We sell compact packaging machines under our own brand and have them made under contract. Their belt-driven axes need a brushless DC servo motor, which a separate drive feeds.

1. Volume: 20,000 a year, one version. Aim for 65 euros each, complete with cable and plugs.
2. Output: 72 V, 400 W, 1.27 N m continuous at 3000 rpm, and 3.8 N m for 3 s, in both directions. The axes are horizontal, so no holding brake.
3. Cooling: air at 40 °C, no fan. The motor bolts to a black anodised aluminium plate, 250 x 250 x 6 mm. The drive trips when the winding reaches 130 °C.
4. Mounting: NEMA 34 face, 86 mm square, with a 73 mm pilot up to 5 mm high and four 6.5 mm holes on a 69.6 mm square. Bolts go in from the motor's side.
5. Shaft: 14 mm h6, ending 42 mm in front of the mounting face, with a 5 x 5 x 30 key. An M5 end screw clamps the pulley's hub against the shaft.
6. Loads: pulley up to 2 kg; 220 N radial in all, 27 mm in front of the mounting face; 60 N along the shaft towards the motor. Bearings to last 20,000 hours.
7. Size: at most 145 mm behind the mounting face and 3 kg. A panel stands behind the motor, so the cable must leave sideways.
8. Protection: IP54. All outer metal must be earthed.
9. Drive connections: a four-way power plug at 5.7 mm pitch and a 14-way signal plug at 3 mm pitch. The drive reads three commutation signals, 1024 lines with index as RS-422 pairs, and a 10 kΩ winding thermistor.
10. Service: a damaged cable must be replaceable without removing the rotor.
11. The maker is a contract motor factory with machining, grinding, presses, welding, winding, moulding, painting and electronics assembly. It buys castings, forgings, sections, sintered parts, rubber and catalogue components from regular suppliers.

---

**What the belt does to the shaft**

I start at the pulley, because its loads fix the front end. The 220 N acts 27 mm in front of the mounting face. With bearing centres 9.5 and 101 mm behind that face, the front bearing carries 220 x 128 / 91.5 = 308 N and the rear one 88 N.

A 15 mm front journal would carry this. But it leaves only 0.5 mm of shoulder over the 14 mm shaft end, and the edge chamfer uses that up. The pulley's hub needs a face to clamp against, so I take a 6203 with a 17 mm bore. Its journal runs to 6.5 mm in front of the mounting face, which holds the pulley 0.5 mm clear of the 6 mm plate. At the rear a 6001 is enough.

The shaft is weakest in bending at the 13.6 mm grinding relief beside that shoulder: 220 N x 20.5 mm / 247 mm³ = 18 MPa. It alternates with every turn, but even four times as much at the relief's sharp corners, 72 MPa, is far below the 250 MPa or so that C45 endures. A plain carbon steel would do. I keep 42CrMo4 as margin against belt shocks at the keyway.

The front bearing locates the shaft, and the rear one slides in its bore under a wave spring. I set the spring to 90 N at 0.9 mm of squeeze, or 100 N/mm. Four turned lengths, each within ±0.05 mm, can take away 20 N. The remaining 70 N still exceeds the 60 N thrust. The bearings' own width tolerance, up to 0.12 mm each, could take another 24 N and leave 46 N. The shaft could then shift within the front bearing's internal play, and that bearing's circlip would take the rest of the thrust.

**1.27 N m in the length allowed**

An outer rotor gives more torque for its size, but it buries the winding inside the magnets. With no fan I want the winding's iron against the housing, so the rotor goes inside.

End windings, bearings, sensors and cable outlet take 80 mm of length. The 145 mm limit therefore allows a 65 mm stack at most. Ferrite magnets give under 0.4 T in the gap, against about 0.9 T from 3 mm of NdFeB. They would need a stack of more than 110 mm. With NdFeB I settle on 50 mm and a 42 mm bore, where rated torque asks for 1.27 / (2π x 0.021² x 0.05) = 9 kPa of shear, modest for a closed motor.

I choose twelve slots and eight poles with one coil on each tooth, since a distributed winding has longer ends. Ten poles would cog less and use the copper better, but they raise the iron's frequency from 200 to 250 Hz. I accept some cogging and set the magnet arc to 34° to limit it.

The price aim decides the sheet. At 0.35 mm the stack loses less heat but needs 143 sheets; at 0.5 mm it needs 100, of a cheaper grade. I take M400-50A at 0.5 mm and accept an estimated 20 W of iron loss. Stator and rotor sheets are stamped and leave their dies as bonded packs.

Each coil has 16 turns of two 0.75 mm wires. I estimate 0.173 N m/A, so the motor draws 7.3 A rated and 22 A at peak. Back EMF is about 57 V at full speed, which leaves the drive some of its 72 V. Moulded PBT-GF30 insulators cover the stack's ends, and folded polyester film lines and closes the slots.

The magnets sit between small ribs on the rotor sheets, under a bonded glass-fibre band. The band's outside is 41 mm, which leaves a 0.5 mm air gap. The rotor pack is bonded to the shaft and also keyed by a tab on each sheet. Brass rings at its ends take the balancing holes.

**Heat, centring and earth through the same metal**

I estimate 60 W of loss. The plate and the motor's sides offer about 0.16 m², so at 9 W/m²K the housing settles near 80 °C in 40 °C air. The flange has to carry much of that heat.

A cast housing would need draft along a deep bore. An extrusion has none, and its corner notches give the mounting bolts their room at no machining cost. One 76 mm bore takes the stator and the spigots of both end shields, so the stator and both bearings are centred on one surface. The stator is bonded in at 120 °C. The housing runs cooler than that and aluminium shrinks more than steel, so the joint stays squeezed. A set screw in a notch backs up the bond.

The shields have hubs, ribs, posts and a window, so at 20,000 a year they are die cast in A380, as is the cap. Fits, faces, grooves and threads are machined afterwards. Four M4 screws, 100 mm long, run from the rear shield into threads in the front one. At 1.5 N m each pulls about 1.9 kN. With a friction coefficient of 0.15 at a radius of 40 mm, the joint then holds some 45 N m, against 3.8 N m of peak torque.

Paint stays off the clamped faces. The earth lead has its own screw on the rear shield, and housing, front shield and cap are earthed through bare contact.

**Reading the shaft, and leaving sideways**

An optical disc wants clean air and careful setting. I use magnets on a small hub at the shaft's tail: an eight-pole ring for three Hall latches, and a 6 mm disc for an encoder chip on the axis. A flat on the tail times the hub, so nobody has to turn it while watching signals. The encoder's zero is written before the cap goes on.

The cable leaves through an M16 gland in the side of the cap. The gland's 19 mm seat largely sets the cap's 21.4 mm length. Four 1.5 mm² leads and one screened signal cable share a 10 mm sleeve. The phase leads plug into a socket on the connection board, which joins the coils in a star. The plug passes through a window in the rear shield.

**Closing the motor and opening it again**

The wound stator goes into the housing from the rear. The rotor, with both bearings and the front shield, follows from the front. Its 28 mm rear bearing passes the 42 mm stator bore and the 32 mm hole in the connection board. The magnets pull sideways, so this step needs a guide. Then come the rear shield, tie screws, hub, sensor board and cap. The lip seal and key go in last.

To change a cable, service loosens the gland, takes out four cap screws, unplugs the phase, signal and thermistor leads, takes off the sensor board and undoes the earth screw beneath it. Cap and harness come away together.

**Against the brief**

- Volume and price: dies and moulds suit 20,000 a year. The price is not costed; suppliers' quotes and the maker's hours must be set against the 65 euros before release. The 0.5 mm sheet, cast shields, magnetic sensing and one insulator for both ends serve it.
- Torque, speed and peak: to be tested. The current fits the phase connector, rated 15 A lasting and 30 A peak.
- Cooling: to be tested. I expect the winding near 100 °C, under the 130 °C trip. The rating depends on the plate.
- Safe to touch: missed. An 80 °C housing can burn a hand, so before release the machine needs a guard round motor and plate that lets air through. The model does not have this guard. Its openings, its distance from the hot metal and its fixings have to be worked out with the buyer, from the room that the belt and the panel behind the motor leave. The heat test must be run with that guard in place.
- Connection board: to be tested. It is FR4 and lies close to the winding, so its temperature after a 3 s peak matters.
- Mounting and shaft: met, with a 73 mm pilot 4 mm high (5 allowed), 6.5 mm holes on a 69.6 mm square and a 14 mm h6 shaft ending at 42 mm.
- Loads: met for strength. Freedom from end play under 60 N is missed at the worst bearing widths. The spring's pocket in the rear shield must become 0.2 mm shallower, which leaves 66 N of preload, and the result is to be tested. Bearing fatigue life is over 40,000 hours at both ends, where 20,000 are asked, from equivalent loads of about 400 N front and 250 N rear. The rear one governs: (5100 / 250)³ x 10⁶ / (60 x 3000) = 47,000 hours, or about 30,000 with the shallower pocket. Grease life at 80 °C is to be tested.
- Length: met, 130 mm of 145. Mass: met by estimate, 2.6 kg of 3. Cable sideways: met.
- IP54: to be tested. A lip seal, two O-rings, a gasket, sealed screws and the gland close the motor.
- Earthing: provided for housing, shields and cap, with the resistance to be tested. The shaft has no contact of its own, only its greased bearings, which is usual for a motor this small. At rest their steel touches. In motion a grease film of at most about 2 µm parts each ball from either ring, and at some 15 V/µm the two break down at 2 x 2 x 15 = 60 V, so a 72 V fault still finds its way to earth. This path is to be tested too, at rest and turning; if it fails, the shaft needs an earthing brush.
- Plugs and signals: met in layout, with four ways at 5.7 mm and 14 at 3 mm; the encoder's 1024 lines and accuracy to be tested.
- Cable change: met, with the rotor left in place. The sensor board has to come off, so the encoder's zero must be checked afterwards.
- One cost I accept: a shim is picked for each motor, so that the front bearing has next to no play under its circlip.

design.py (build123d, millimetres) builds the pieces and their assembly, and ends with product, the parts list, where each made piece names the folder of its shop programs. Its other words: bodies: what moves as one, the first standing still; joins: how the copies of a body hold; joints: a tree, each at 0 in the pose drawn; flexible: thin and springy; cables: drawn only; order: each copy with the way it comes from, and how far; show: about six seconds of the product at work; stands: false if it is held, hung or bolted down; mounted: what a wall, door or bench holds; in_place: wound, tied or threaded where it sits; yearly: how many are made in a year; spec: the ratings, loads, sizes and flows of such a product; drives: what moves each axis; tools: tool points with their payload; tolerances: datums, sizes and fits that matter, by piece. Part 1 of 2:

FILE: design.py
"""Brushless DC servo motor, 86 mm frame: 72 V, 400 W, 1.27 N m at 3000 rpm, 12 slots, 8 poles.

Each piece is built about its own Z, which is the motor's axis and points to the rear.
Names that end in _AT are stations along that axis, from the mounting face.
Angles run from the side opposite the gland (0) over the top (90) to the gland (180).
"""

from math import copysign, cos, hypot, radians, sin, tan

from build123d import *


# Frame
FRAME = 86
AXIS_HEIGHT = FRAME / 2
FLANGE_T, HOUSING_L, REAR_T = 9, 88, 10
REAR_AT = FLANGE_T + HOUSING_L
FLAT_W, NOTCH_R, EDGE_R = 56, 4.5, 0.8
SEAM_STEP = 0.2  # both shields stand this much proud of the housing
GROOVES, GROOVE_DEPTH = ((16.2, 1.6), (19.8, 2.5), (24.3, 2.5)), 1.5  # distance from the middle and width
FLUTES, FLUTE_W, FLUTE_DEPTH = (33.6, 36.6, 39.6), 1.4, 0.9
DIE_R = 0.4
DRAFT, CORE_DRAFT, CAST_R = 1.5, 3, 1

# NEMA 34 mounting face
FLANGE_R = 5
PILOT_D, PILOT_L = 73, 4
BOLT_SQUARE, BOLT_HOLE = 69.6, 6.5

# Spigots, O-rings and tie screws
BORE, LAND_D, LAND_L = 76, 75, 3
SPIGOT_D, SPIGOT_L, SPIGOT_BORE = BORE - 0.02, 5, 70.6  # the middle of g6
ORING_BORE, ORING_CORD, ORING_GROOVE_D, ORING_GROOVE_W = 73, 1.5, 73.6, 2
TIE_R, TIE_ANGLE, TIE_COUNT, TIE_L = 42.5, 61, 4, 100
TIE_HOLE, TIE_SINK_D, TIE_SINK = 4.5, 8, 5
LEAD_IN = 0.5

# Screws
M3, M4, M5 = 3, 4, 5
PITCH = {M3: 0.5, M4: 0.7, M5: 0.8}
M3_HOLE, PAN_SCREW_L, EARTH_SCREW_L, SET_SCREW_L, STATOR_SCREW_L = 3.4, 8, 6, 8, 6
TOOTH_WASHER_D, TOOTH_WASHER_BORE, TOOTH_WASHER_T = 6, 3.2, 0.4  # DIN 6797

# Bearings and lip seal: bore, outside, width
FRONT_BORE, FRONT_OD, FRONT_W, FRONT_RING = 17, 40, 12, 24.4  # 6203
REAR_BORE, REAR_OD, REAR_W, REAR_RING = 12, 28, 8, 17.1  # 6001
SEAL_OD, SEAL_W, SEAL_GRIP, LIP_GRIP = 30, 5, 0.25, 0.6  # DIN 3760; both grips are on the diameter
FRONT_BEARING_AT, REAR_BEARING_AT = 3.5, REAR_AT
BORE_CLIP_D, BORE_CLIP_T = 42.5, 1.75  # DIN 472
SHAFT_CLIP_D, SHAFT_CLIP_T = 16.2, 1  # DIN 471
CLIP_PLAY = 0.1
SHIM_BORE, SHIM_T = 28, 0.3  # DIN 988; picked from 0.1 to 0.5 for each motor, so that the circlip holds the outer ring without play
BORE_CLIP_AT = FRONT_BEARING_AT + FRONT_W + SHIM_T
WAVE_OD, WAVE_ID, WAVE_T, WAVE_ROOM, WAVE_PRELOAD = 27.5, 21, 0.4, 2, 0.9
PRELOAD_BAND = 0.05  # plus or minus, on each of the four turned lengths that set the wave spring's room

# Inside of the shields
FRONT_FLOOR, FRONT_HUB_D, FRONT_HUB_END, FRONT_THROAT, FRONT_RELIEF = 0.5, 48, 20, 27, 34
REAR_FLOOR, REAR_HUB_D, REAR_HUB_END, REAR_THROAT = 7.5, 35, -1.5, 17
RIB_COUNT, RIB_W, RIB_H = 6, 3, 6
RIM_W, POCKET_BORE, POCKET_DEPTH, POCKET_R = 1.6, BORE + 1.6, 6, 0.9
DECK_D, DECK_H = 58.5, 2.5
DECK_AT = REAR_AT + REAR_T + DECK_H
POST_R, POST_ANGLES, POST_D, POST_H, POST_THREAD = 17.5, (0, 90, 270), 7.2, 13, 7.5
GUARD_R, GUARD_T, GUARD_H, GUARD_ARC = 14.2, 2, 8, 172
LEAD_HOLE_R, LEAD_HOLE_ANGLE, LEAD_HOLE, GROMMET_BORE, GROMMET_D, GROMMET_LIP = 24, 110, 8, 6, 10, 1.2  # for the thermistor's lead and plug
EARTH_R, EARTH_ANGLE, LUG_ANGLE, LUG_T, LUG_L, LUG_D, LUG_EYE_D, LUG_BARREL_L = 21, 247, 122, 0.8, 11, 3.9, 6, 5  # DIN 46234

# Cap and gasket
CAP_D, CAP_END_AT, CAP_EDGE_R, CAP_DRAFT = 65, 130, 1.2, 1.2
PAD_W, PAD_REACH, PAD_R = 23, 38, 2
GASKET_T, GASKET_SQUEEZED = 2, 1.6
CAP_AT = REAR_AT + REAR_T + GASKET_SQUEEZED
CAP_L = CAP_END_AT - CAP_AT
CAP_MOUTH, CAP_WALL, CAP_CORE_DRAFT, PAD_WALL = DECK_D + 0.5, 2.5, 2, 6.5
COLUMN_R, COLUMN_COUNT, COLUMN_D, COLUMN_FLOOR, WELL_D = 26, 4, 10.8, 2.2, 7
COLUMN_FOOT, COLUMN_SPREAD = DECK_AT - CAP_AT, CAP_L * tan(radians(CAP_CORE_DRAFT))
WASHER_D, WASHER_T = 6.35, 1.2

# Gland, M16 x 1.5 to EN 62444
GLAND_AT, GLAND_THREAD, GLAND_PITCH, GLAND_THREAD_L = 119.2, 16, 1.5, 8
GLAND_SEAT, GLAND_SPOT_D = PAD_REACH - 0.5, 19
GLAND_L, GLAND_BORE, GLAND_AF, GLAND_HEX_L = 22, 11, 19, 4
NUT_AF, NUT_DOME_D, NUT_FROM, NUT_HEX_L, NUT_TURN, NUT_THREAD = 18, 17, 7.5, 9, 10, 15
GLAND_RING_D, GLAND_RING_T, GLAND_RING_SQUEEZED = 18.5, 1, 0.8
INSERT_D, INSERT_FROM, INSERT_L, INSERT_FREE_L = 12.5, 11, 7, 8.4  # the nut squeezes it onto the leads

# Stator
SLOTS, SHEET, SHEETS = 12, 0.5, 100
STACK_AT, STACK_L = 28, SHEET * SHEETS
STACK_END_AT = STACK_AT + STACK_L
BOND = 0.05
STATOR_OD, STATOR_BORE, TOOTH_W = BORE - 2 * BOND, 42, 6
LOCK_AT, LOCK_R, LOCK_W = STACK_AT + STACK_L / 2, 36.8, 4.3  # notch behind a tooth, for the stator screw
SLOT_PITCH = 360 / SLOTS
SLOT_OPENING, SLOT_LIP, SLOT_TOP, SLOT_BOTTOM, SLOT_R = 2.4, 22, 23, 33, 1
LINER_T, WEDGE_T, WEDGE_W = 0.25, 0.35, 5
INSULATOR_OD, INSULATOR_T, INSULATOR_WALL, INSULATOR_RIM_H = 74, 1.6, 1.4, 5
HORN_W, INNER_HORN_H, OUTER_HORN_H, CROWN_H, CROWN_R = TOOTH_W - 0.2, 5.5, 8.5, 1, 1.2
COIL_FROM, COIL_TO, NEEDLE_GAP = 23.6, 31.2, 2  # 16 turns of 2 x 0.75 mm wire: 0.17 N m/A, 57 V at 3000 rpm when warm
LINER_L = STACK_L + 2 * INSULATOR_T
WOUND_L = LINER_L + 2 * CROWN_H

# Winding pins, connection board, phase connector and thermistor
PHASES, FIRST_TOOTH = "UVW", 6  # phase U starts on this tooth, V and W on the next two
PIN_R, PIN_ANGLE, PIN_D, PIN_L, PIN_BOSS_D, PIN_HOLE = 35, 8, 1.2, 10, 3.2, 1.5  # the angle is from the middle of the tooth
CONNECTION_AT, CONNECTION_BORE = STACK_END_AT + OUTER_HORN_H, REAR_OD + 4
PHASE_R, PHASE_W, PHASE_T, PHASE_WALL, PHASE_PITCH = 23.4, 12, 5.4, 0.7, 3.5  # MR30
PHASE_SOCKET_H, PHASE_MATED_H, PHASE_PLUG_IN, PHASE_PIN_D, PHASE_PIN_L, PHASE_HOLE = 10.5, 23.5, 6, 1.6, 3, 1.9
WINDOW_PLAY = 1
NTC_R, NTC_ANGLE, NTC_W, NTC_T, NTC_L, NTC_HOLE_R = 26.5, (FIRST_TOOTH - 1.5) * SLOT_PITCH, 4, 1.85, 10, 21.3

# Rotor
POLES, AIR_GAP, BAND_T, MAGNET_T, MAGNET_ARC = 8, 0.5, 0.2, 3, 34  # the arc of least cogging
MAGNET_L = STACK_L - SHEET
BAND_OD = STATOR_BORE - 2 * AIR_GAP
MAGNET_R = BAND_OD / 2 - BAND_T - BOND
CORE_R = MAGNET_R - MAGNET_T - BOND
CORE_BORE, CORE_RIB_W, CORE_RIB_H, CORE_HOLE, CORE_HOLE_R = 18, 3, 1.2, 3, 12.5
TAB_W, TAB_R, TAB_GROOVE_R, TAB_LEAD_L = 4.8, 8.1, 7.9, 2.5
BALANCE_D, BALANCE_T = 39, 2

# Shaft, with a key to DIN 6885
SHAFT_D, SHAFT_END_AT, SHAFT_CHAMFER = 14, -42, 0.5
KEY_W, KEY_L, KEY_ANGLE = 5, 30, 212
KEYWAY_W, KEYWAY_DEPTH, END_THREAD_L = KEY_W - 0.03, 3, 10  # the middle of P9
JOURNAL_AT = -PILOT_L - 2.5  # the shoulder that a pulley's hub is clamped against
COLLAR_D, SEAT_D, NECK_D = 23, CORE_BORE - BOND, 15.4
SEAT_END_AT = STACK_END_AT + BALANCE_T + 1
JOURNAL_GRIP = 0.01  # ground h5 from this size, the journals lie within k6
TAIL_D, TAIL_AT, TAIL_END_AT = 8, 107.5, 115
TAIL_FLAT, TAIL_FLAT_AT, TAIL_FLAT_R = 3.5, 111, 2.5  # one pole pair on from the keyway
HUB_ANGLE = KEY_ANGLE + 720 / POLES

# Sensor hub and board
HUB_D, HUB_NECK_D, HUB_NECK_L, HUB_BODY_L, HUB_NOSE_D, HUB_CHAMFER = 24, 14, 3, 6.5, 16, 0.3
HUB_BORE_L, HUB_VENT, HUB_FLAT = TAIL_END_AT - TAIL_AT + 0.5, 5, 7
SENSOR_MAGNET_T, ENCODER_MAGNET_D = 2.5, 6
HUB_FACE = HUB_NECK_L + HUB_BODY_L
SET_SCREW_Z = HUB_NECK_L + M3
HALL_R = (HUB_D + HUB_NOSE_D) / 4
HALL_ANGLES = (240, 0, 120)  # HU, HV and HW face teeth of W, U and V, and so switch where the back EMF of UV, VW and WU passes zero
BOARD_D, BOARD_T, BOARD_FLAT, BOARD_SCALLOP_R, BOARD_HOLE = 46, 1.6, 20, 7, 3.2
BOARD_AT = DECK_AT + POST_H
SIGNAL_WAYS, NTC_WAYS, NTC_SOCKET_ANGLE = 14, 2, 114
SOCKET_PITCH, SOCKET_WALL, SOCKET_L, SOCKET_H, SOCKET_MOUTH = 1.25, 1, 4.05, 4.25, 19  # JST GH
PLUG_L, PLUG_H, PLUG_IN = 5.7, 3, 3.2

# Cable
SLEEVE_D, SLEEVE_BORE = 10, 9  # slides toward the plugs with the loosened gland, which gives the cap room to come off
CABLE_BENDS = ((-60, 16, 24), (-65, 20, 15), (10, 30, 28))  # toward, radius, angle; the sleeve starts after the first
CABLE_RUN = 36
LEAD_D, SIGNAL_D, COIL_END_D, NTC_LEAD_D = 2.2, 4.4, 1.2, 1.2
LEAD_R, LEAD_ANGLES, SIGNAL_OFFSET = 3.2, (108, 156, 204, 252), 2.1  # leads U, V, W and earth round the signal cable
MOUTH_SPOTS, SIGNAL_MOUTH_SPOT = ((-0.8, 2.4), (-1.3, 0), (-0.8, -2.3), (0.6, -4.1)), (SIGNAL_OFFSET, 0)  # the same, where they enter the gland
POWER_PLUG, SIGNAL_PLUG = (22, 13, 12), (14, 22, 8)  # length, width, height
POWER_PITCH, SIGNAL_PITCH, PLUG_REACH, PLUG_ANGLE = 5.7, 3, 45, -40


def half_section(*corners):
    """Outline (radius, z) of a round piece."""
    with BuildSketch(Plane.XZ) as outline:
        Polygon(*corners, align=None)
    return outline.sketch


def disc(diameter, z=0, bore=0):
    with BuildSketch(Plane.XY.offset(z)) as outline:
        Circle(diameter / 2)
        if bore:
            Circle(bore / 2, mode=Mode.SUBTRACT)
    return outline.sketch


def polar(radius, angle):
    return radius * cos(radians(angle)), radius * sin(radians(angle))


def level(edges, z):
    """The edges that lie flat at height z."""
    return [e for e in edges if all(abs((e @ t).Z - z) < 1e-4 for t in (0, 0.5, 1))]


TIE_SPOTS = [polar(TIE_R, TIE_ANGLE + k * 360 / TIE_COUNT) for k in range(TIE_COUNT)]
SPARE_SPOTS = [(y, x) for x, y in TIE_SPOTS]
BOLT_SPOTS = [(i * BOLT_SQUARE / 2, j * BOLT_SQUARE / 2) for i, j in ((1, 1), (-1, 1), (-1, -1), (1, -1))]
COLUMN_SPOTS = [polar(COLUMN_R, (k + 0.5) * 360 / COLUMN_COUNT) for k in range(COLUMN_COUNT)]
POST_SPOTS = [polar(POST_R, angle) for angle in POST_ANGLES]
EARTH_SPOT = polar(EARTH_R, EARTH_ANGLE)
LEAD_SPOT = polar(LEAD_HOLE_R, LEAD_HOLE_ANGLE)
TEETH = [k * SLOT_PITCH for k in range(SLOTS)]
PIN_ANGLES = [tooth + side * PIN_ANGLE for tooth in TEETH for side in (-1, 1)]  # start and end of each coil
PIN_SPOTS = [polar(PIN_R, angle) for angle in PIN_ANGLES]
PHASE_OFFSETS = (PHASE_PITCH, 0, -PHASE_PITCH)
ON_BASE = (Align.CENTER, Align.CENTER, Align.MIN)


def notched_square():
    """The frame's outline, with a notch at each corner for the mounting bolts."""
    with BuildSketch() as outline:
        Rectangle(FRAME, FLAT_W)
        Rectangle(FLAT_W, FRAME)
        fillet(outline.vertices().group_by(lambda v: hypot(v.X, v.Y))[-1], EDGE_R)
        fillet(outline.vertices().group_by(lambda v: hypot(v.X, v.Y))[0], NOTCH_R)
    return outline.sketch


def housing_profile():
    """The outside of the extrusion: six grooves a side, three flutes in each notch wall."""
    with BuildSketch() as cuts:
        for side in (1, -1):
            for distance, width in GROOVES:
                with Locations((side * distance, FRAME / 2)):
                    RectangleRounded(width, 2 * GROOVE_DEPTH, DIE_R)
            with Locations(*[(side * FLAT_W / 2, height) for height in FLUTES]):
                RectangleRounded(2 * FLUTE_DEPTH, FLUTE_W, DIE_R)
    with BuildSketch() as profile:
        add(notched_square())
        offset(amount=-SEAM_STEP)
        with PolarLocations(0, 4):
            add(cuts.sketch, mode=Mode.SUBTRACT)
    return profile.sketch


def make_housing():
    r, land, shoulder = BORE / 2, LAND_D / 2, STACK_AT - FLANGE_T
    with BuildPart() as housing:
        extrude(housing_profile(), HOUSING_L)
        # One bore for both spigots and the stator, with a land for the stack to stop on
        revolve(half_section((0, 0), (r + LEAD_IN, 0), (r, 1), (r, shoulder - LAND_L - 2), (land, shoulder - LAND_L), (land, shoulder),
                             (r, shoulder), (r, HOUSING_L - 1), (r + LEAD_IN, HOUSING_L), (0, HOUSING_L)), Axis.Z, mode=Mode.SUBTRACT)
        with Locations(*TIE_SPOTS, *SPARE_SPOTS):
            Hole(TIE_HOLE / 2)
        with Locations(Plane((FRAME / 2, 0, LOCK_AT - FLANGE_T), z_dir=(1, 0, 0))):  # for the stator screw, on the far side
            Hole(M4 / 2, STATOR_SCREW_L)
    return housing.part


def spigot_section(face, way):
    """A spigot with its O-ring groove, standing on z = face and pointing along way."""
    r, groove, land = SPIGOT_D / 2, ORING_GROOVE_D / 2, (SPIGOT_L - ORING_GROOVE_W) / 2
    steps = [(0, 0), (r, 0), (r, land), (groove, land), (groove, SPIGOT_L - land), (r, SPIGOT_L - land),
             (r, SPIGOT_L - LEAD_IN), (r - LEAD_IN, SPIGOT_L), (0, SPIGOT_L)]
    return half_section(*[(radius, face + way * z) for radius, z in steps])


def shield_room(depth, hub_d, hub_h):
    """The cored room of a shield, from its floor at z = 0 up: round the bearing hub and between the ribs."""
    slope = tan(radians(CORE_DRAFT))
    floor_r = SPIGOT_BORE / 2 - depth * slope
    side = [(RIB_W, -1), (RIB_W, -0.1), (RIB_W / 2, -0.1), (RIB_W / 2 - RIB_H * slope, RIB_H)]
    with BuildPart() as rib:
        with BuildSketch(Plane.YZ.offset(hub_d / 2 - 2)) as section:
            Polygon(*side, *[(-y, z) for y, z in reversed(side)], align=None)
            fillet(section.vertices().filter_by(lambda v: abs(v.X) < RIB_W), CAST_R)
        extrude(amount=(SPIGOT_D - hub_d) / 2)
    with BuildPart() as room:
        revolve(half_section((hub_d / 2, 0), (floor_r, 0), (SPIGOT_BORE / 2, depth), (SPIGOT_BORE / 2, depth + hub_h),
                             (0, depth + hub_h), (0, hub_h), (hub_d / 2 - hub_h * slope, hub_h)), Axis.Z)
        fillet(level(room.edges(), 0), 2 * CAST_R)
        with PolarLocations(0, RIB_COUNT, start_angle=180 / RIB_COUNT):
            add(rib.part, mode=Mode.SUBTRACT)
    return room.part


def drafted(face, height, angle):
    """A prism on a face at z = 0 that narrows as it leaves it, and is rounded at its end."""
    with BuildPart() as prism:
        extrude(face, height, dir=(0, 0, 1))
        draft(prism.faces().filter_by(Plane.XY, reverse=True), Plane.XY, copysign(angle, height))
        fillet(level(prism.edges(), height), LEAD_IN)
    return prism.part


def rim_pockets(depth, boss_w, width):
    """Pockets that core out one side of a shield's rim under the end of the housing, beside a tie screw's boss"""
    with BuildSketch() as side:
        Rectangle(width, FRAME / 2 - RIM_W, align=(Align.CENTER, Align.MIN))
        Circle(POCKET_BORE / 2, mode=Mode.SUBTRACT)
        with Locations(TIE_SPOTS[0]):
            Rectangle(boss_w, FRAME, mode=Mode.SUBTRACT)
        fillet(side.vertices(), POCKET_R)
    return [drafted(face, depth, CORE_DRAFT) for face in side.faces()]


def make_front_shield():
    seat, seal_end = FRONT_OD / 2, SEAL_W - PILOT_L
    with BuildPart() as shield:
        with BuildSketch(Plane.XY.offset(FLANGE_T)):
            RectangleRounded(FRAME, FRAME, FLANGE_R)
        extrude(amount=-FLANGE_T)
        draft(shield.faces().filter_by(Plane.XY, reverse=True), Plane.XY.offset(FLANGE_T), -DRAFT)
        fillet(level(shield.edges(), 0), EDGE_R)
        extrude(disc(PILOT_D), -PILOT_L)
        chamfer(level(shield.edges(), -PILOT_L), LEAD_IN)
        pockets = rim_pockets(-POCKET_DEPTH, TIE_SINK_D - 0.5, FLAT_W - 2)
        with Locations((0, 0, FLANGE_T)), PolarLocations(0, TIE_COUNT):
            add(pockets, mode=Mode.SUBTRACT)
        revolve(spigot_section(FLANGE_T, 1), Axis.Z)
        extrude(disc(FRONT_HUB_D + 1), FRONT_HUB_END)
        with Locations((0, 0, FRONT_FLOOR)):
            add(shield_room(FLANGE_T + SPIGOT_L - FRONT_FLOOR, FRONT_HUB_D, FRONT_HUB_END - FRONT_FLOOR), mode=Mode.SUBTRACT)
        # Seal seat, throat, relief for the inner ring, bearing seat and circlip groove
        revolve(half_section((0, -PILOT_L), (SEAL_OD / 2 + LEAD_IN, -PILOT_L), (SEAL_OD / 2, LEAD_IN - PILOT_L), (SEAL_OD / 2, seal_end),
                             (FRONT_THROAT / 2, seal_end), (FRONT_THROAT / 2, FRONT_BEARING_AT - LEAD_IN),
                             (FRONT_RELIEF / 2, FRONT_BEARING_AT - LEAD_IN), (FRONT_RELIEF / 2, FRONT_BEARING_AT), (seat, FRONT_BEARING_AT),
                             (seat, FRONT_HUB_END - LEAD_IN), (seat + LEAD_IN, FRONT_HUB_END), (0, FRONT_HUB_END)), Axis.Z, mode=Mode.SUBTRACT)
        extrude(disc(BORE_CLIP_D, BORE_CLIP_AT - CLIP_PLAY), BORE_CLIP_T + CLIP_PLAY, mode=Mode.SUBTRACT)
        with Locations(*BOLT_SPOTS):
            Hole(BOLT_HOLE / 2)
        with Locations(*TIE_SPOTS):
            Hole(M4 / 2)
    return shield.part


def make_rear_shield():
    deck, seat, pocket = REAR_T + DECK_H, REAR_OD / 2, REAR_W + WAVE_ROOM
    with BuildPart() as shield:
        extrude(notched_square(), REAR_T, taper=DRAFT)
        fillet(level(shield.edges(), REAR_T), LEAD_IN)
        extrude(disc(DECK_D, REAR_T), DECK_H, taper=CORE_DRAFT)  # centres the cap and limits the gasket's squeeze
        fillet([e for e in level(shield.edges(), REAR_T) if e.is_closed], LEAD_IN)
        with BuildSketch(Plane.XY.offset(deck)):
            with Locations(*POST_SPOTS):
                Circle(POST_D / 2)
        extrude(amount=POST_H, taper=DRAFT)
        # A guard between two posts keeps all leads off the sensor hub, and stops the earth terminal as its screw is tightened
        with BuildSketch(Plane.XY.offset(deck)):
            with BuildLine(mode=Mode.PRIVATE):
                middle = CenterArc((0, 0), GUARD_R, 180 - GUARD_ARC / 2, GUARD_ARC)
            SlotArc(middle, GUARD_T)
        extrude(amount=GUARD_H, taper=DRAFT)
        fillet([e for e in level(shield.edges(), deck) if e.length < DECK_D], EDGE_R)
        pockets = rim_pockets(POCKET_DEPTH, TIE_SINK_D + 4, FLAT_W - 2 * RIM_W)
        with PolarLocations(0, TIE_COUNT):
            add(pockets, mode=Mode.SUBTRACT)
        revolve(spigot_section(0, -1), Axis.Z)
        with Locations(Location((0, 0, REAR_FLOOR), (180, 0, 0))):
            add(shield_room(REAR_FLOOR + SPIGOT_L, REAR_HUB_D, REAR_FLOOR - REAR_HUB_END), mode=Mode.SUBTRACT)
        # Seat for the floating bearing and its wave spring
        revolve(half_section((0, REAR_HUB_END), (seat + LEAD_IN, REAR_HUB_END), (seat, REAR_HUB_END + LEAD_IN), (seat, pocket),
                             (REAR_THROAT / 2, pocket), (REAR_THROAT / 2, deck), (0, deck)), Axis.Z, mode=Mode.SUBTRACT)
        with Locations(*[(x, y, REAR_T) for x, y in TIE_SPOTS]):
            CounterBoreHole(TIE_HOLE / 2, TIE_SINK_D / 2, TIE_SINK)
        with Locations(*COLUMN_SPOTS, EARTH_SPOT):
            Hole(M3 / 2)
        with Locations(*[(x, y, deck + POST_H) for x, y in POST_SPOTS]):
            CounterBoreHole((M3 - PITCH[M3]) / 2, M3 / 2, POST_THREAD, POST_THREAD + 3 * PITCH[M3])
        with Locations(LEAD_SPOT):
            Hole(LEAD_HOLE / 2)
        with BuildSketch(Plane.XY.offset(REAR_FLOOR)):  # cast window for the phase plug
            play = 2 * (WINDOW_PLAY + (deck - REAR_FLOOR) * tan(radians(CORE_DRAFT)))
            with Locations((-PHASE_R, 0)):
                SlotOverall(PHASE_W + play, PHASE_T + play, rotation=90)
        extrude(amount=deck - REAR_FLOOR, taper=CORE_DRAFT, mode=Mode.SUBTRACT)
    return shield.part


def cap_outline():
    with BuildSketch() as outline:
        Circle(CAP_D / 2)
        Rectangle(PAD_REACH, PAD_W, align=(Align.MAX, Align.CENTER))
        fillet(outline.vertices().filter_by(lambda v: v.X < 0), PAD_R)
    return outline.sketch


def cap_room():
    """The inside of the cap, less the screw columns that stand on the shield's deck"""
    with BuildPart() as room:
        with BuildSketch():
            Circle(CAP_MOUTH / 2)
            Rectangle(PAD_REACH - PAD_WALL, PAD_W - 2 * CAP_WALL + 1, align=(Align.MAX, Align.CENTER))
        extrude(amount=CAP_L - CAP_WALL, taper=CAP_CORE_DRAFT)
        fillet(level(room.edges(), CAP_L - CAP_WALL), CAST_R)
        with Locations(*[(x, y, COLUMN_FOOT) for x, y in COLUMN_SPOTS]):
            Cone(COLUMN_D / 2, COLUMN_D / 2 + COLUMN_SPREAD, CAP_L, align=ON_BASE, mode=Mode.SUBTRACT)
    return room.part


def cap_casting():
    with BuildPart() as cap:
        extrude(cap_outline(), CAP_L, taper=CAP_DRAFT)
        fillet(level(cap.edges(), CAP_L), CAP_EDGE_R)
        add(cap_room(), mode=Mode.SUBTRACT)
        with Locations(*[(x, y, COLUMN_FOOT + COLUMN_FLOOR) for x, y in COLUMN_SPOTS]):  # wells for the screws
            Cone(WELL_D / 2, WELL_D / 2 + COLUMN_SPREAD, CAP_L, align=ON_BASE, mode=Mode.SUBTRACT)
            Hole(M3_HOLE / 2)
    return cap.part


def make_cap():
    with BuildPart() as cap:
        add(cap_casting())
        with Locations(Plane((-GLAND_SEAT, 0, GLAND_AT - CAP_AT), z_dir=(-1, 0, 0))):
            Cylinder(GLAND_SPOT_D / 2, 1, align=ON_BASE, mode=Mode.SUBTRACT)
            Hole(GLAND_THREAD / 2, GLAND_THREAD_L)
    return cap.part


def make_cap_gasket():
    with BuildPart() as gasket:
        extrude(cap_outline(), GASKET_T)
        Hole(CAP_MOUTH / 2)
    return gasket.part


def slot_half_width(x):
    """Half the slot's width at x from the axis, between two parallel teeth."""
    half = radians(SLOT_PITCH / 2)
    return x * tan(half) - TOOTH_W / 2 / cos(half)


def slot_outline():
    """One slot about +X, with its opening to the bore."""
    side = [(STATOR_BORE / 2 - 1, SLOT_OPENING / 2), (SLOT_LIP, SLOT_OPENING / 2),
            (SLOT_TOP, slot_half_width(SLOT_TOP)), (SLOT_BOTTOM, slot_half_width(SLOT_BOTTOM))]
    with BuildSketch() as slot:
        Polygon(*[(x, -y) for x, y in side], *reversed(side), align=None)
        fillet(slot.vertices().filter_by(lambda v: abs(v.Y) > SLOT_OPENING), SLOT_R)
    return slot.sketch


def toothed_ring(outside, bore):
    with BuildSketch() as ring:
        add(disc(outside, bore=bore))
        with PolarLocations(0, SLOTS, start_angle=SLOT_PITCH / 2):
            add(slot_outline(), mode=Mode.SUBTRACT)
    return ring.sketch


def lock_notch():
    """Clocks the stack to the housing, and keeps it from turning should the bond let go"""
    with BuildSketch() as notch:
        with Locations((LOCK_R, 0)):
            RectangleRounded(1.8, LOCK_W, 0.3, align=(Align.MIN, Align.CENTER))
    return notch.sketch


def make_stator_lamination():
    with BuildPart() as lamination:
        extrude(toothed_ring(STATOR_OD, STATOR_BORE), SHEET)
        extrude(lock_notch(), SHEET, mode=Mode.SUBTRACT)
    return lamination.part


def make_end_insulator():
    wall, lean = INSULATOR_WALL / 2, (INSULATOR_RIM_H - INSULATOR_T) * tan(radians(DRAFT))
    with BuildPart() as bobbin:  # on each tooth, the turns lie on a rounded crown between two horns
        with BuildSketch(Plane.YZ.offset(COIL_FROM - wall)):
            with Locations((0, CROWN_H)):
                RectangleRounded(HORN_W - 0.2, 3 * CROWN_R, CROWN_R, align=(Align.CENTER, Align.MAX))
        extrude(amount=COIL_TO - COIL_FROM + INSULATOR_WALL)
        split(bisect_by=Plane.XY)
        for x, height in ((COIL_FROM - wall, INNER_HORN_H), (COIL_TO + wall, OUTER_HORN_H)):
            with BuildSketch():
                with Locations((x, 0)):
                    RectangleRounded(INSULATOR_WALL, HORN_W, DIE_R)
            extrude(amount=height - INSULATOR_T, taper=DRAFT)
    with BuildPart() as insulator:
        extrude(toothed_ring(INSULATOR_OD, STATOR_BORE + 0.4), INSULATOR_T)
        with Locations((0, 0, INSULATOR_T)), PolarLocations(0, SLOTS):
            add(bobbin.part)
        # A rim ties the bosses for the winding pins
        revolve(half_section((PIN_R - wall, INSULATOR_T), (PIN_R + wall, INSULATOR_T), (PIN_R + wall - lean, INSULATOR_RIM_H),
                             (PIN_R - wall + lean, INSULATOR_RIM_H)), Axis.Z)
        with Locations(*[(x, y, INSULATOR_T) for x, y in PIN_SPOTS]):
            Cone(PIN_BOSS_D / 2, PIN_BOSS_D / 2 - lean, INSULATOR_RIM_H - INSULATOR_T, align=ON_BASE)
            Cylinder((PIN_D + BOND) / 2, PIN_L, align=ON_BASE, mode=Mode.SUBTRACT)
    return insulator.part


def under_tip(y, cover=0):
    """The point at y from the slot's middle on the underside of a tooth tip, or on a film of thickness cover that lies on it."""
    slope = (SLOT_TOP - SLOT_LIP) / (slot_half_width(SLOT_TOP) - SLOT_OPENING / 2)
    return SLOT_LIP + (y - SLOT_OPENING / 2) * slope + cover * hypot(1, slope), y


def folded_film(corners, thickness, side):
    """The corners run along the film's outside, from its middle to one edge."""
    with BuildPart() as film:
        with BuildSketch():
            with BuildLine():
                FilletPolyline(*[(x, -y) for x, y in reversed(corners)], *corners, radius=SLOT_R)
                offset(amount=thickness, side=side)
            make_face()
        extrude(amount=LINER_L)
    return film.part


def make_slot_liner():
    """Covers the slot's floor and walls, and with its lips the tooth tips up to the opening"""
    wall = [(x, slot_half_width(x)) for x in (SLOT_BOTTOM, SLOT_TOP)]
    return folded_film([*wall, under_tip((SLOT_OPENING + LINER_T) / 2)], LINER_T, Side.LEFT)


def make_slot_wedge():
    """Pushed in over the liner's lips after winding, it shuts the slot"""
    return folded_film([under_tip(width / 2, LINER_T) for width in (SLOT_OPENING, WEDGE_W)], WEDGE_T, Side.RIGHT)


def coil_build(x):
    """Thickness of the winding beside its tooth at x from the axis."""
    return x * tan(radians(SLOT_PITCH / 2)) - NEEDLE_GAP / 2 - TOOTH_W / 2 - LINER_T


def make_coil():
    """All the turns on one tooth as one solid"""
    window = TOOTH_W + 2 * LINER_T
    with BuildPart() as coil:
        for x in (COIL_FROM, COIL_TO):
            with BuildSketch(Plane.YZ.offset(x)):
                RectangleRounded(window + 2 * coil_build(x), WOUND_L + 2 * coil_build(x), CROWN_H + coil_build(x))
        loft()
        with BuildSketch(Plane.YZ):
            RectangleRounded(window, WOUND_L, CROWN_H)
        extrude(amount=SLOT_BOTTOM, mode=Mode.SUBTRACT)
    return coil.part


def make_winding_pin():
    return ring(PIN_D, 0, PIN_L, 0.3)


def make_thermistor():
    """The bead in its sleeve, which lies between two coils"""
    with BuildPart() as bead:
        with BuildSketch():
            SlotOverall(NTC_W, NTC_T)
        extrude(amount=-NTC_L)
    return bead.part


def make_connection_board():
    """Joins the coils in a star. It lies on the outer horns, with its notch over the stack's"""
    with BuildPart() as board:
        with BuildSketch():
            add(disc(INSULATOR_OD, bore=CONNECTION_BORE))
            with Locations((LOCK_R, 0)):
                Circle(LOCK_W / 2, mode=Mode.SUBTRACT)
            with Locations(polar(NTC_HOLE_R, NTC_ANGLE)):
                Circle(GROMMET_BORE / 2, mode=Mode.SUBTRACT)
        extrude(amount=BOARD_T)
        with Locations(*PIN_SPOTS):
            Hole(PIN_HOLE / 2)
        with Locations(*[(-PHASE_R, y) for y in PHASE_OFFSETS]):
            Hole(PHASE_HOLE / 2)
    return board.part


def phase_outline(z, inset=0):
    """The phase connector's section: one end is round and the other bevelled, which keys it."""
    with BuildSketch(Plane.XY.offset(z)) as outline:
        Rectangle(PHASE_T, PHASE_W)
        fillet(outline.vertices().group_by(Axis.Y)[-1], PHASE_T / 2 - 0.1)
        chamfer(outline.vertices().group_by(Axis.Y)[0], 1)
        if inset:
            offset(amount=-inset)
    return outline.sketch


def make_phase_socket():
    """Without the three contacts inside"""
    with BuildPart() as socket:
        extrude(phase_outline(0), PHASE_SOCKET_H)
        extrude(phase_outline(PHASE_SOCKET_H, PHASE_WALL), -PHASE_PLUG_IN, mode=Mode.SUBTRACT)
        with Locations(*[(0, y, -PHASE_PIN_L) for y in PHASE_OFFSETS]):
            Cylinder(PHASE_PIN_D / 2, PHASE_PIN_L, align=ON_BASE)
    return socket.part


def make_phase_plug():
    with BuildPart() as plug:
        extrude(phase_outline(PHASE_SOCKET_H), PHASE_MATED_H - PHASE_SOCKET_H)
        extrude(phase_outline(PHASE_SOCKET_H, PHASE_WALL + 0.05), -PHASE_PLUG_IN)
        chamfer(level(plug.edges(), PHASE_SOCKET_H - PHASE_PLUG_IN), LEAD_IN)
    return plug.part


# Diameter, from and to of each step of the shaft
SHAFT_STEPS = {
    "output": (SHAFT_D, SHAFT_END_AT, JOURNAL_AT),
    "front journal": (FRONT_BORE + JOURNAL_GRIP, JOURNAL_AT, FRONT_BEARING_AT + FRONT_W),
    "collar": (COLLAR_D, FRONT_BEARING_AT + FRONT_W, STACK_AT - BALANCE_T),
    "rotor seat": (SEAT_D, STACK_AT - BALANCE_T, SEAT_END_AT),
    "neck": (NECK_D, SEAT_END_AT, REAR_BEARING_AT),
    "rear journal": (REAR_BORE + JOURNAL_GRIP, REAR_BEARING_AT, TAIL_AT),
    "tail": (TAIL_D - 0.03, TAIL_AT, TAIL_END_AT),
}
GROUND_STEPS = ("output", "front journal", "rear journal", "tail")
RELIEF_W, RELIEF_DEPTH = SHAFT_CLIP_T + CLIP_PLAY, 0.2
SHAFT_RELIEFS = ((FRONT_BORE - 2 * RELIEF_DEPTH, FRONT_BEARING_AT + FRONT_W - RELIEF_W), (REAR_BORE - 2 * RELIEF_DEPTH, REAR_BEARING_AT),
                 (SHAFT_D - 2 * RELIEF_DEPTH, JOURNAL_AT - RELIEF_W))


def shaft_outline(steps):
    """Corners (radius, z) from the output end to the tail, with a chamfer wherever a step stands over its neighbour."""
    steps = list(steps.values())
    diameters = [0, *[step[0] for step in steps], 0]
    corners = []
    for (diameter, start, end), before, after in zip(steps, diameters, diameters[2:]):
        r = diameter / 2
        corners += [(round(r - SHAFT_CHAMFER, 1), start), (r, start + SHAFT_CHAMFER)] if diameter > before else [(r, start)]
        corners += [(r, end - SHAFT_CHAMFER), (round(r - SHAFT_CHAMFER, 1), end)] if diameter > after else [(r, end)]
    return list(dict.fromkeys(corners))


def make_shaft():
    with BuildPart() as shaft:
        revolve(half_section((0, SHAFT_END_AT), *shaft_outline(SHAFT_STEPS), (0, TAIL_END_AT)), Axis.Z)
        extrude(disc(COLLAR_D, FRONT_BEARING_AT, SHAFT_CLIP_D), -SHAFT_CLIP_T - CLIP_PLAY, mode=Mode.SUBTRACT)
        for diameter, start in SHAFT_RELIEFS:  # run-outs for the grinding wheel
            extrude(disc(2 * diameter, start, diameter), RELIEF_W, mode=Mode.SUBTRACT)
        with BuildSketch(Plane.YZ.offset(SHAFT_D / 2 - KEYWAY_DEPTH)):
            with Locations((0, SHAFT_END_AT)):
                SlotOverall(2 * KEY_L, KEYWAY_W, rotation=90)
        extrude(amount=KEY_W, mode=Mode.SUBTRACT)
        with BuildSketch(Plane.YZ.offset(TAB_GROOVE_R)):  # groove for the laminations' tabs
            with Locations((0, STACK_END_AT)):
                SlotCenterToCenter(2 * STACK_L, KEYWAY_W, rotation=90)
            flare = [(KEYWAY_W / 2, SEAT_END_AT - TAB_LEAD_L), (KEYWAY_W / 2 + LEAD_IN, SEAT_END_AT)]
            Polygon(*flare, *[(-y, z) for y, z in reversed(flare)], align=None)
        extrude(amount=KEY_W, mode=Mode.SUBTRACT)
        with BuildSketch(Plane.YZ):  # flat for the sensor hub's set screw
            with Locations((TAIL_FLAT + TAIL_FLAT_R, TAIL_END_AT)):
                SlotCenterToCenter(2 * (TAIL_END_AT - TAIL_FLAT_AT), 2 * TAIL_FLAT_R, rotation=90)
        extrude(amount=TAIL_D / 2, both=True, mode=Mode.SUBTRACT)
        with Locations(Location((0, 0, SHAFT_END_AT), (180, 0, 0))):  # for a pulley's end screw
            CounterBoreHole((M5 - PITCH[M5]) / 2, M5 / 2, END_THREAD_L, END_THREAD_L + 3 * PITCH[M5])
    return shaft.part


def make_key():
    with BuildPart() as key:
        with BuildSketch(Plane.YZ):
            SlotOverall(2 * KEY_L, KEY_W, rotation=90)
        extrude(amount=KEY_W)
        split(bisect_by=Plane.XY)
        chamfer(key.faces().sort_by(Axis.X)[-1].edges(), 0.3)
    return key.part


def make_rotor_lamination():
    with BuildPart() as lamination:
        with BuildSketch():
            add(disc(2 * CORE_R, bore=CORE_BORE))
            with PolarLocations(CORE_R, POLES, start_angle=180 / POLES):  # ribs space the magnets and take their torque
                RectangleRounded(2 * CORE_RIB_H, CORE_RIB_W, 0.3)
            with PolarLocations(CORE_HOLE_R, POLES):
                Circle(CORE_HOLE / 2, mode=Mode.SUBTRACT)
            with Locations((TAB_R, 0)):  # the tab keys the sheet to the shaft
                RectangleRounded(2, TAB_W, 0.3, align=(Align.MIN, Align.CENTER))
        extrude(amount=SHEET)
    return lamination.part


def make_rotor_magnet():
    inside = MAGNET_R - MAGNET_T
    with BuildPart() as magnet:
        revolve(half_section((inside, BOND), (MAGNET_R, BOND), (MAGNET_R, BOND + MAGNET_L), (inside, BOND + MAGNET_L)), Axis.Z, MAGNET_ARC)
    return magnet.part


def ring(outside, bore, length, edge=0):
    with BuildPart() as part:
        extrude(disc(outside, bore=bore), length)
        if edge:
            chamfer([face.outer_wire().edge() for face in part.faces().filter_by(Plane.XY)], edge)
    return part.part


def make_magnet_band():
    return ring(BAND_OD, BAND_OD - 2 * BAND_T, STACK_L)


def make_sealing_washer():
    """The steel ring with its rubber lip as one"""
    return ring(WASHER_D, M3, WASHER_T)


def make_tooth_washer():
    """As the screw presses its teeth flat"""
    with BuildPart() as washer:
        with BuildSketch():
            add(disc(TOOTH_WASHER_D, bore=TOOTH_WASHER_BORE))
            with PolarLocations(TOOTH_WASHER_D / 2, 6):
                Rectangle(1.4, 1.2, mode=Mode.SUBTRACT)
        extrude(amount=TOOTH_WASHER_T)
    return washer.part


def make_balance_ring():
    """Without the holes that each rotor gets on the balancing machine"""
    return ring(BALANCE_D, CORE_BORE, BALANCE_T)


def ball_track(bore, outside, width, play=0):
    """The ring that a bearing's balls sweep."""
    with BuildPart() as track:
        with Locations((0, 0, width / 2)):
            Torus((bore + outside) / 4, 0.15 * (outside - bore) + play)
    return track.part


def inner_ring(bore, outside, width, ring_d):
    with BuildPart() as inner:
        extrude(disc(ring_d, bore=bore), width)
        chamfer(inner.edges().filter_by(GeomType.CIRCLE).group_by(SortBy.RADIUS)[0], 0.3)
        add(ball_track(bore, outside, width, 0.03), mode=Mode.SUBTRACT)
    return inner.part


def outer_ring(bore, outside, width, ring_d):
    """The outer ring with its balls and seals as one"""
    with BuildPart() as outer:
        add(ring(outside, ring_d + 0.5, width, 0.3))
        add(ball_track(bore, outside, width))
    return outer.part


def make_front_bearing_inner():
    return inner_ring(FRONT_BORE, FRONT_OD, FRONT_W, FRONT_RING)


def make_front_bearing_outer():
    return outer_ring(FRONT_BORE, FRONT_OD, FRONT_W, FRONT_RING)


def make_rear_bearing_inner():
    return inner_ring(REAR_BORE, REAR_OD, REAR_W, REAR_RING)


def make_rear_bearing_outer():
    return outer_ring(REAR_BORE, REAR_OD, REAR_W, REAR_RING)


def circlip(outside, bore, thickness, eye_r, eye_angle):
    """An open ring with an eye for the pliers at each end."""
    with BuildPart() as clip:
        with BuildSketch():
            add(disc(outside, bore=bore))
            Polygon((0, 0), polar(outside, -eye_angle), polar(outside, eye_angle), align=None, mode=Mode.SUBTRACT)
            with Locations(polar(eye_r, eye_angle), polar(eye_r, -eye_angle)):
                Circle(1.7)
                Circle(0.85, mode=Mode.SUBTRACT)
        extrude(amount=thickness)
    return clip.part


def make_bore_circlip():
    return circlip(BORE_CLIP_D, BORE_CLIP_D - 6, BORE_CLIP_T, BORE_CLIP_D / 2 - 3.5, 18)


def make_bearing_shim():
    return ring(FRONT_OD - CLIP_PLAY, SHIM_BORE, SHIM_T)


def make_shaft_circlip():
    return circlip(SHAFT_CLIP_D + 4.4, SHAFT_CLIP_D, SHAFT_CLIP_T, SHAFT_CLIP_D / 2 + 2.1, 15)


def make_wave_spring():
    rise = (WAVE_ROOM + WAVE_PRELOAD - WAVE_T) / 2
    rims = [Edge.make_spline([(*polar(d / 2, a), rise * (1 - cos(radians(3 * a)))) for a in range(0, 360, 15)], periodic=True)
            for d in (WAVE_ID, WAVE_OD)]
    with BuildPart() as spring:
        add(Solid.extrude(Face.make_surface_from_curves(*rims), (0, 0, WAVE_T)))
    return spring.part


def make_lip_seal():
    """At its free sizes; steel case, rubber and garter spring as one"""
    r, lip = (SEAL_OD + SEAL_GRIP) / 2, (FRONT_BORE - LIP_GRIP) / 2
    with BuildPart() as seal:
        revolve(half_section((lip + 1, 0), (r, 0), (r, SEAL_W - 0.4), (r - 0.4, SEAL_W), (r - 1.5, SEAL_W), (r - 1.5, 1.5), (lip + 2, 1.5),
                             (lip + 2, SEAL_W - 0.5), (lip + 0.6, SEAL_W - 0.5), (lip, SEAL_W - 1.3), (lip + 0.6, SEAL_W - 2.7)), Axis.Z)
    return seal.part


def make_o_ring():
    with BuildPart() as seal:
        Torus((ORING_BORE + ORING_CORD) / 2, ORING_CORD / 2)
    return seal.part


def make_sensor_hub():
    """Its set screw on the tail's flat and the flat on its nose put the ring magnet's poles in line with the rotor's"""
    with BuildPart() as hub:
        extrude(disc(HUB_NECK_D), HUB_NECK_L)
        extrude(disc(HUB_D, HUB_NECK_L), HUB_BODY_L)
        extrude(disc(HUB_NOSE_D - 2 * BOND, HUB_FACE, ENCODER_MAGNET_D + 2 * BOND), SENSOR_MAGNET_T)
        extrude(disc(TAIL_D), HUB_BORE_L, mode=Mode.SUBTRACT)
        Hole(HUB_VENT / 2)
        chamfer(level(hub.edges(), 0) + level(hub.edges(), HUB_FACE + SENSOR_MAGNET_T), HUB_CHAMFER)
        with Locations((HUB_FLAT - BOND, 0, HUB_FACE)):
            Box(HUB_D, HUB_D, SENSOR_MAGNET_T, align=(Align.MIN, Align.CENTER, Align.MIN), mode=Mode.SUBTRACT)
        with BuildSketch(Plane.YZ):
            with Locations((0, SET_SCREW_Z)):
                Circle(M3 / 2)
        extrude(amount=HUB_D, mode=Mode.SUBTRACT)
    return hub.part


def make_commutation_magnet():
    with BuildPart() as magnet:
        add(ring(HUB_D, 0, SENSOR_MAGNET_T, 0.2))
        with BuildSketch():
            Circle(HUB_NOSE_D / 2)
            split(bisect_by=Plane.YZ.offset(HUB_FLAT), keep=Keep.BOTTOM)
        extrude(amount=SENSOR_MAGNET_T, mode=Mode.SUBTRACT)
    return magnet.part


def make_encoder_magnet():
    return ring(ENCODER_MAGNET_D, 0, SENSOR_MAGNET_T, 0.2)


def make_sensor_board():
    with BuildPart() as board:
        with BuildSketch():
            Circle(BOARD_D / 2)
            with Locations((-BOARD_FLAT, 0)):
                Rectangle(BOARD_D, BOARD_D, align=(Align.MAX, Align.CENTER), mode=Mode.SUBTRACT)
            with Locations(*COLUMN_SPOTS):
                Circle(BOARD_SCALLOP_R, mode=Mode.SUBTRACT)
        extrude(amount=BOARD_T)
        with Locations(*POST_SPOTS):
            Hole(BOARD_HOLE / 2)
    return board.part


def gh_socket(ways):
    width = (ways + 1) * SOCKET_PITCH
    with BuildPart() as socket:
        Box(SOCKET_L, width + 2 * SOCKET_WALL, SOCKET_H, align=(Align.MIN, Align.CENTER, Align.CENTER))
        Box(PLUG_IN, width + 0.1, PLUG_H + 0.1, align=(Align.MIN, Align.CENTER, Align.CENTER), mode=Mode.SUBTRACT)
    return socket.part


def gh_plug(ways):
    width = (ways + 1) * SOCKET_PITCH
    with BuildPart() as plug:
        with Locations((PLUG_IN, 0)):
            Box(PLUG_L, width, PLUG_H, align=(Align.MAX, Align.CENTER, Align.CENTER))
        Box(PLUG_L - PLUG_IN, width, SOCKET_H - 0.1, align=(Align.MAX, Align.CENTER, Align.CENTER))
    return plug.part


def make_board_socket():
    return gh_socket(SIGNAL_WAYS)


def make_board_plug():
    return gh_plug(SIGNAL_WAYS)


def make_thermistor_socket():
    return gh_socket(NTC_WAYS)


def make_thermistor_plug():
    return gh_plug(NTC_WAYS)


def make_grommet():
    wall, bore, hole, lip = REAR_T + DECK_H - REAR_FLOOR, GROMMET_BORE / 2, LEAD_HOLE / 2, GROMMET_D / 2
    with BuildPart() as grommet:
        revolve(half_section((bore, -GROMMET_LIP), (lip, -GROMMET_LIP), (lip, 0), (hole, 0), (hole, wall), (lip, wall),
                             (lip, wall + GROMMET_LIP), (bore, wall + GROMMET_LIP)), Axis.Z)
        fillet(level(grommet.edges(), -GROMMET_LIP) + level(grommet.edges(), wall + GROMMET_LIP), EDGE_R)
    return grommet.part


def make_earth_terminal():
    with BuildPart() as lug:
        with BuildSketch():
            Circle(LUG_EYE_D / 2)
            Rectangle(LUG_L, 2.4, align=(Align.MIN, Align.CENTER))
            Circle(BOARD_HOLE / 2, mode=Mode.SUBTRACT)
        extrude(amount=LUG_T)
        with Locations(Plane((LUG_L, 0, LUG_D / 2 + 0.1), z_dir=(-1, 0, 0))):
            Cylinder(LUG_D / 2, LUG_BARREL_L, align=ON_BASE)
    return lug.part


CORE_SPOTS = [polar(LEAD_R, angle) for angle in LEAD_ANGLES]
SIGNAL_SPOT = (SIGNAL_OFFSET, 0)


def hexagon(across_flats, start, length, turn):
    """A hexagon with its corners chamfered at both ends."""
    r, end = across_flats / 2, start + length
    with BuildPart() as part:
        with BuildSketch(Plane.XY.offset(start)):
            RegularPolygon(r, 6, major_radius=False, rotation=turn)
        extrude(amount=length)
        revolve(half_section((0, start), (r - 0.2, start), (r + 2, start + 1.2), (r + 2, end - 1.2), (r - 0.2, end), (0, end)),
                Axis.Z, mode=Mode.INTERSECT)
    return part.part


def make_gland_body():
    with BuildPart() as body:
        extrude(disc(GLAND_THREAD, GLAND_RING_SQUEEZED), -GLAND_THREAD_L)
        add(hexagon(GLAND_AF, GLAND_RING_SQUEEZED, GLAND_HEX_L, 90))
        extrude(disc(NUT_THREAD), INSERT_FROM + INSERT_L - 1)
        Hole(GLAND_BORE / 2)
        extrude(disc(INSERT_D, INSERT_FROM), INSERT_L, mode=Mode.SUBTRACT)
    return body.part


def make_gland_ring():
    return ring(GLAND_RING_D, GLAND_THREAD, GLAND_RING_T)


def make_gland_nut():
    with BuildPart() as nut:
        extrude(disc(NUT_DOME_D, NUT_FROM), GLAND_L - NUT_FROM)
        fillet(level(nut.edges(), GLAND_L), 2.2)
        add(hexagon(NUT_AF, NUT_FROM, NUT_HEX_L, NUT_TURN))
        Hole(GLAND_BORE / 2)
        fillet(min(level(nut.edges(), GLAND_L), key=lambda e: e.length), LEAD_IN)
        extrude(disc(NUT_THREAD), INSERT_FROM + INSERT_L, mode=Mode.SUBTRACT)
    return nut.part


def make_gland_insert():
    with BuildPart() as insert:
        extrude(disc(INSERT_D, INSERT_FROM), INSERT_FREE_L)
        with Locations(*CORE_SPOTS):
            Hole(LEAD_D / 2)
        with Locations(SIGNAL_SPOT):
            Hole(SIGNAL_D / 2)
    return insert.part


def cable_frames():
    """Sections of the cable outside, seen from the gland: at its mouth, then at the middle and end of each bend, then at the sleeve's end."""
    frames = [Pos(0, 0, INSERT_FROM + INSERT_L + LEAD_IN)]
    for toward, radius, angle in CABLE_BENDS:
        half_bend = Rot(0, 0, toward) * Pos(radius, 0, 0) * Rot(0, angle / 2, 0) * Pos(-radius, 0, 0) * Rot(0, 0, -toward)
        frames += [frames[-1] * half_bend, frames[-1] * half_bend * half_bend]
    return frames + [frames[-1] * Pos(0, 0, CABLE_RUN)]


def make_cable_sleeve():
    frames = cable_frames()[2:]
    spots = [frame.position for frame in frames]
    with BuildPart() as sleeve:
        with BuildLine():
            for k in range(0, len(spots) - 2, 2):
                ThreePointArc(*spots[k:k + 3])
            Line(*spots[-2:])
        with BuildSketch(Plane(frames[0])):
            add(disc(SLEEVE_D, bore=SLEEVE_BORE))
        sweep()
    return sleeve.part


def plug(length, width, height, columns, pitch):
    """A latching plug, with the wires entering at x = 0; its two rows of crimped contacts are left out"""
    with BuildPart() as part:
        Box(length / 2, width, height, align=(Align.MIN, Align.CENTER, Align.MIN))
        nose = Plane.YZ.offset(length / 2).shift_origin((length / 2, 0, height / 2))
        with BuildSketch(nose) as silos:
            with GridLocations(pitch, pitch, columns, 2):
                Rectangle(0.85 * pitch, 0.85 * pitch)
            chamfer(silos.vertices().group_by(Axis.Y)[0], 0.2 * pitch)  # keying
            with GridLocations(pitch, pitch, columns, 2):
                Rectangle(0.45 * pitch, 0.45 * pitch, mode=Mode.SUBTRACT)
        extrude(amount=length / 2)
        with BuildSketch(Plane.XZ):  # latch
            Polygon((0.3 * length, height), (0.45 * length, height), (0.45 * length, height + 1), (0.8 * length, height + 1), (0.8 * length, height),
                    (0.95 * length, height + 2), (0.1 * length, height + 2), (0.1 * length, height + 1), (0.3 * length, height + 1), align=None)
        extrude(amount=width / 8, both=True)
    return part.part


def make_power_plug():
    return plug(*POWER_PLUG, 2, POWER_PITCH)


def make_signal_plug():
    return plug(*SIGNAL_PLUG, SIGNAL_WAYS // 2, SIGNAL_PITCH)


def make_tie_screw():
    head_d, head_h, socket = 7, 4, 3  # ISO 4762
    with BuildPart() as screw:
        extrude(disc(M4), -TIE_L)
        extrude(disc(head_d), head_h)
        chamfer(level(screw.edges(), -TIE_L) + level(screw.edges(), head_h), 0.4)
        with BuildSketch(Plane.XY.offset(head_h)):
            RegularPolygon(socket / 2, 6, major_radius=False)
        extrude(amount=-2.2, mode=Mode.SUBTRACT)
    return screw.part


def pan_head_screw(length):
    head_d, head_h = 5.6, 2.4  # ISO 7045
    with BuildPart() as screw:
        extrude(disc(M3), -length)
        chamfer(level(screw.edges(), -length), 0.35)
        extrude(disc(head_d), head_h)
        fillet(level(screw.edges(), head_h), 1.2)
        with BuildSketch(Plane.XY.offset(head_h)):
            Rectangle(3, 0.7)
            Rectangle(0.7, 3)
        extrude(amount=-1.4, mode=Mode.SUBTRACT)
    return screw.part

def make_pan_screw():
    return pan_head_screw(PAN_SCREW_L)


def make_earth_screw():
    return pan_head_screw(EARTH_SCREW_L)


def grub_screw(thread, length):
    with BuildPart() as screw:  # ISO 4026
        extrude(disc(thread), -length)
        chamfer(level(screw.edges(), -length), 0.7 * PITCH[thread])
        with BuildSketch():
            RegularPolygon(thread / 4, 6, major_radius=False)
        extrude(amount=-2.5, mode=Mode.SUBTRACT)
    return screw.part


def make_set_screw():
    return grub_screw(M3, SET_SCREW_L)


def make_stator_screw():
    return grub_screw(M4, STATOR_SCREW_L)


# Places in the product
MOTOR = Location(Plane((0, 0, AXIS_HEIGHT), x_dir=(0, 1, 0), z_dir=(1, 0, 0)))
GLAND = Location(Plane((GLAND_AT, -GLAND_SEAT, AXIS_HEIGHT), x_dir=(1, 0, 0), z_dir=(0, -1, 0)))
FLIP = Rot(180, 0, 0)
SLEEVE_END = (GLAND * cable_frames()[-1]).position
PLUGS = Pos(SLEEVE_END.X, SLEEVE_END.Y, 0) * Rot(0, 0, PLUG_ANGLE) * Pos(PLUG_REACH, 0, 0)
POWER_PLACE, SIGNAL_PLACE = PLUGS * Pos(0, -9, 0), PLUGS * Pos(0, 11, 0)


def at(station, turn=0, spot=(0, 0)):
    return MOTOR * Pos(*spot, station) * Rot(0, 0, turn)


SOCKET_PLACE = at(BOARD_AT - SOCKET_H / 2, spot=(-SOCKET_MOUTH, 0))
NTC_SOCKET_PLACE = at(BOARD_AT - SOCKET_H / 2, NTC_SOCKET_ANGLE + 180, polar(SOCKET_MOUTH, NTC_SOCKET_ANGLE))
NTC_PLACE = at(STACK_END_AT, NTC_ANGLE, polar(NTC_R, NTC_ANGLE))
PHASE_PLACE = at(CONNECTION_AT + BOARD_T, spot=(-PHASE_R, 0))
LUG_PLACE = at(DECK_AT, LUG_ANGLE, EARTH_SPOT)

if __name__ == "__main__":
    stator_lamination, rotor_lamination = make_stator_lamination(), make_rotor_lamination()
    end_insulator, slot_liner, coil = make_end_insulator(), make_slot_liner(), make_coil()
    slot_wedge, winding_pin = make_slot_wedge(), make_winding_pin()
    rotor_magnet, balance_ring, o_ring = make_rotor_magnet(), make_balance_ring(), make_o_ring()
    tie_screw, pan_screw, sealing_washer = make_tie_screw(), make_pan_screw(), make_sealing_washer()
    assembly = Compound(children=[
        at(0) * make_front_shield(),  # Front shield-1
        at(FLANGE_T) * make_housing(),  # Housing-1
        at(REAR_AT) * make_rear_shield(),  # Rear shield-1
        *[at(station) * o_ring for station in (FLANGE_T + SPIGOT_L / 2, REAR_AT - SPIGOT_L / 2)],  # O-ring
        *[at(REAR_AT + REAR_T - TIE_SINK, spot=spot) * tie_screw for spot in TIE_SPOTS],  # Tie screw
        *[at(STACK_AT + k * SHEET) * stator_lamination for k in range(SHEETS)],  # Stator lamination
        at(STACK_AT) * FLIP * end_insulator,  # End insulator-1
        at(STACK_END_AT) * end_insulator,  # End insulator-2
        *[at(STACK_AT - INSULATOR_T, angle + SLOT_PITCH / 2) * slot_liner for angle in TEETH],  # Slot liner
        *[at(STACK_AT + STACK_L / 2, angle) * coil for angle in TEETH],  # Stator coil
        *[at(STACK_AT - INSULATOR_T, angle + SLOT_PITCH / 2) * slot_wedge for angle in TEETH],  # Slot wedge
        *[at(STACK_END_AT + INSULATOR_T, spot=spot) * winding_pin for spot in PIN_SPOTS],  # Winding pin
        NTC_PLACE * make_thermistor(),  # Thermistor-1
        at(CONNECTION_AT) * make_connection_board(),  # Connection board-1
        PHASE_PLACE * make_phase_socket(),  # Phase socket-1
        PHASE_PLACE * make_phase_plug(),  # Phase plug-1
        at(LOCK_AT) * Pos(LOCK_R + STATOR_SCREW_L, 0, 0) * Rot(0, 90, 0) * make_stator_screw(),  # Stator screw-1
        at(0, KEY_ANGLE) * make_shaft(),  # Shaft-1
        at(SHAFT_END_AT, KEY_ANGLE) * Pos(SHAFT_D / 2 - KEYWAY_DEPTH, 0, 0) * make_key(),  # Key-1
        *[at(STACK_AT + k * SHEET, KEY_ANGLE) * rotor_lamination for k in range(SHEETS)],  # Rotor lamination
        *[at(station) * balance_ring for station in (STACK_AT - BALANCE_T, STACK_END_AT)],  # Balance ring
        *[at(STACK_AT, KEY_ANGLE + k * 360 / POLES - MAGNET_ARC / 2) * rotor_magnet for k in range(POLES)],  # Rotor magnet
        at(STACK_AT) * make_magnet_band(),  # Magnet band-1
        at(FRONT_BEARING_AT) * make_front_bearing_inner(),  # Front bearing inner-1
        at(FRONT_BEARING_AT) * make_front_bearing_outer(),  # Front bearing outer-1
        at(REAR_BEARING_AT) * make_rear_bearing_inner(),  # Rear bearing inner-1
        at(REAR_BEARING_AT) * make_rear_bearing_outer(),  # Rear bearing outer-1
        at(FRONT_BEARING_AT + FRONT_W) * make_bearing_shim(),  # Bearing shim-1
        at(BORE_CLIP_AT) * make_bore_circlip(),  # Bore circlip-1
        at(FRONT_BEARING_AT - SHAFT_CLIP_T - CLIP_PLAY / 2) * make_shaft_circlip(),  # Shaft circlip-1
        at(REAR_BEARING_AT + REAR_W - WAVE_PRELOAD / 2) * make_wave_spring(),  # Wave spring-1
        at(-PILOT_L) * make_lip_seal(),  # Lip seal-1
        at(TAIL_AT, HUB_ANGLE) * make_sensor_hub(),  # Sensor hub-1
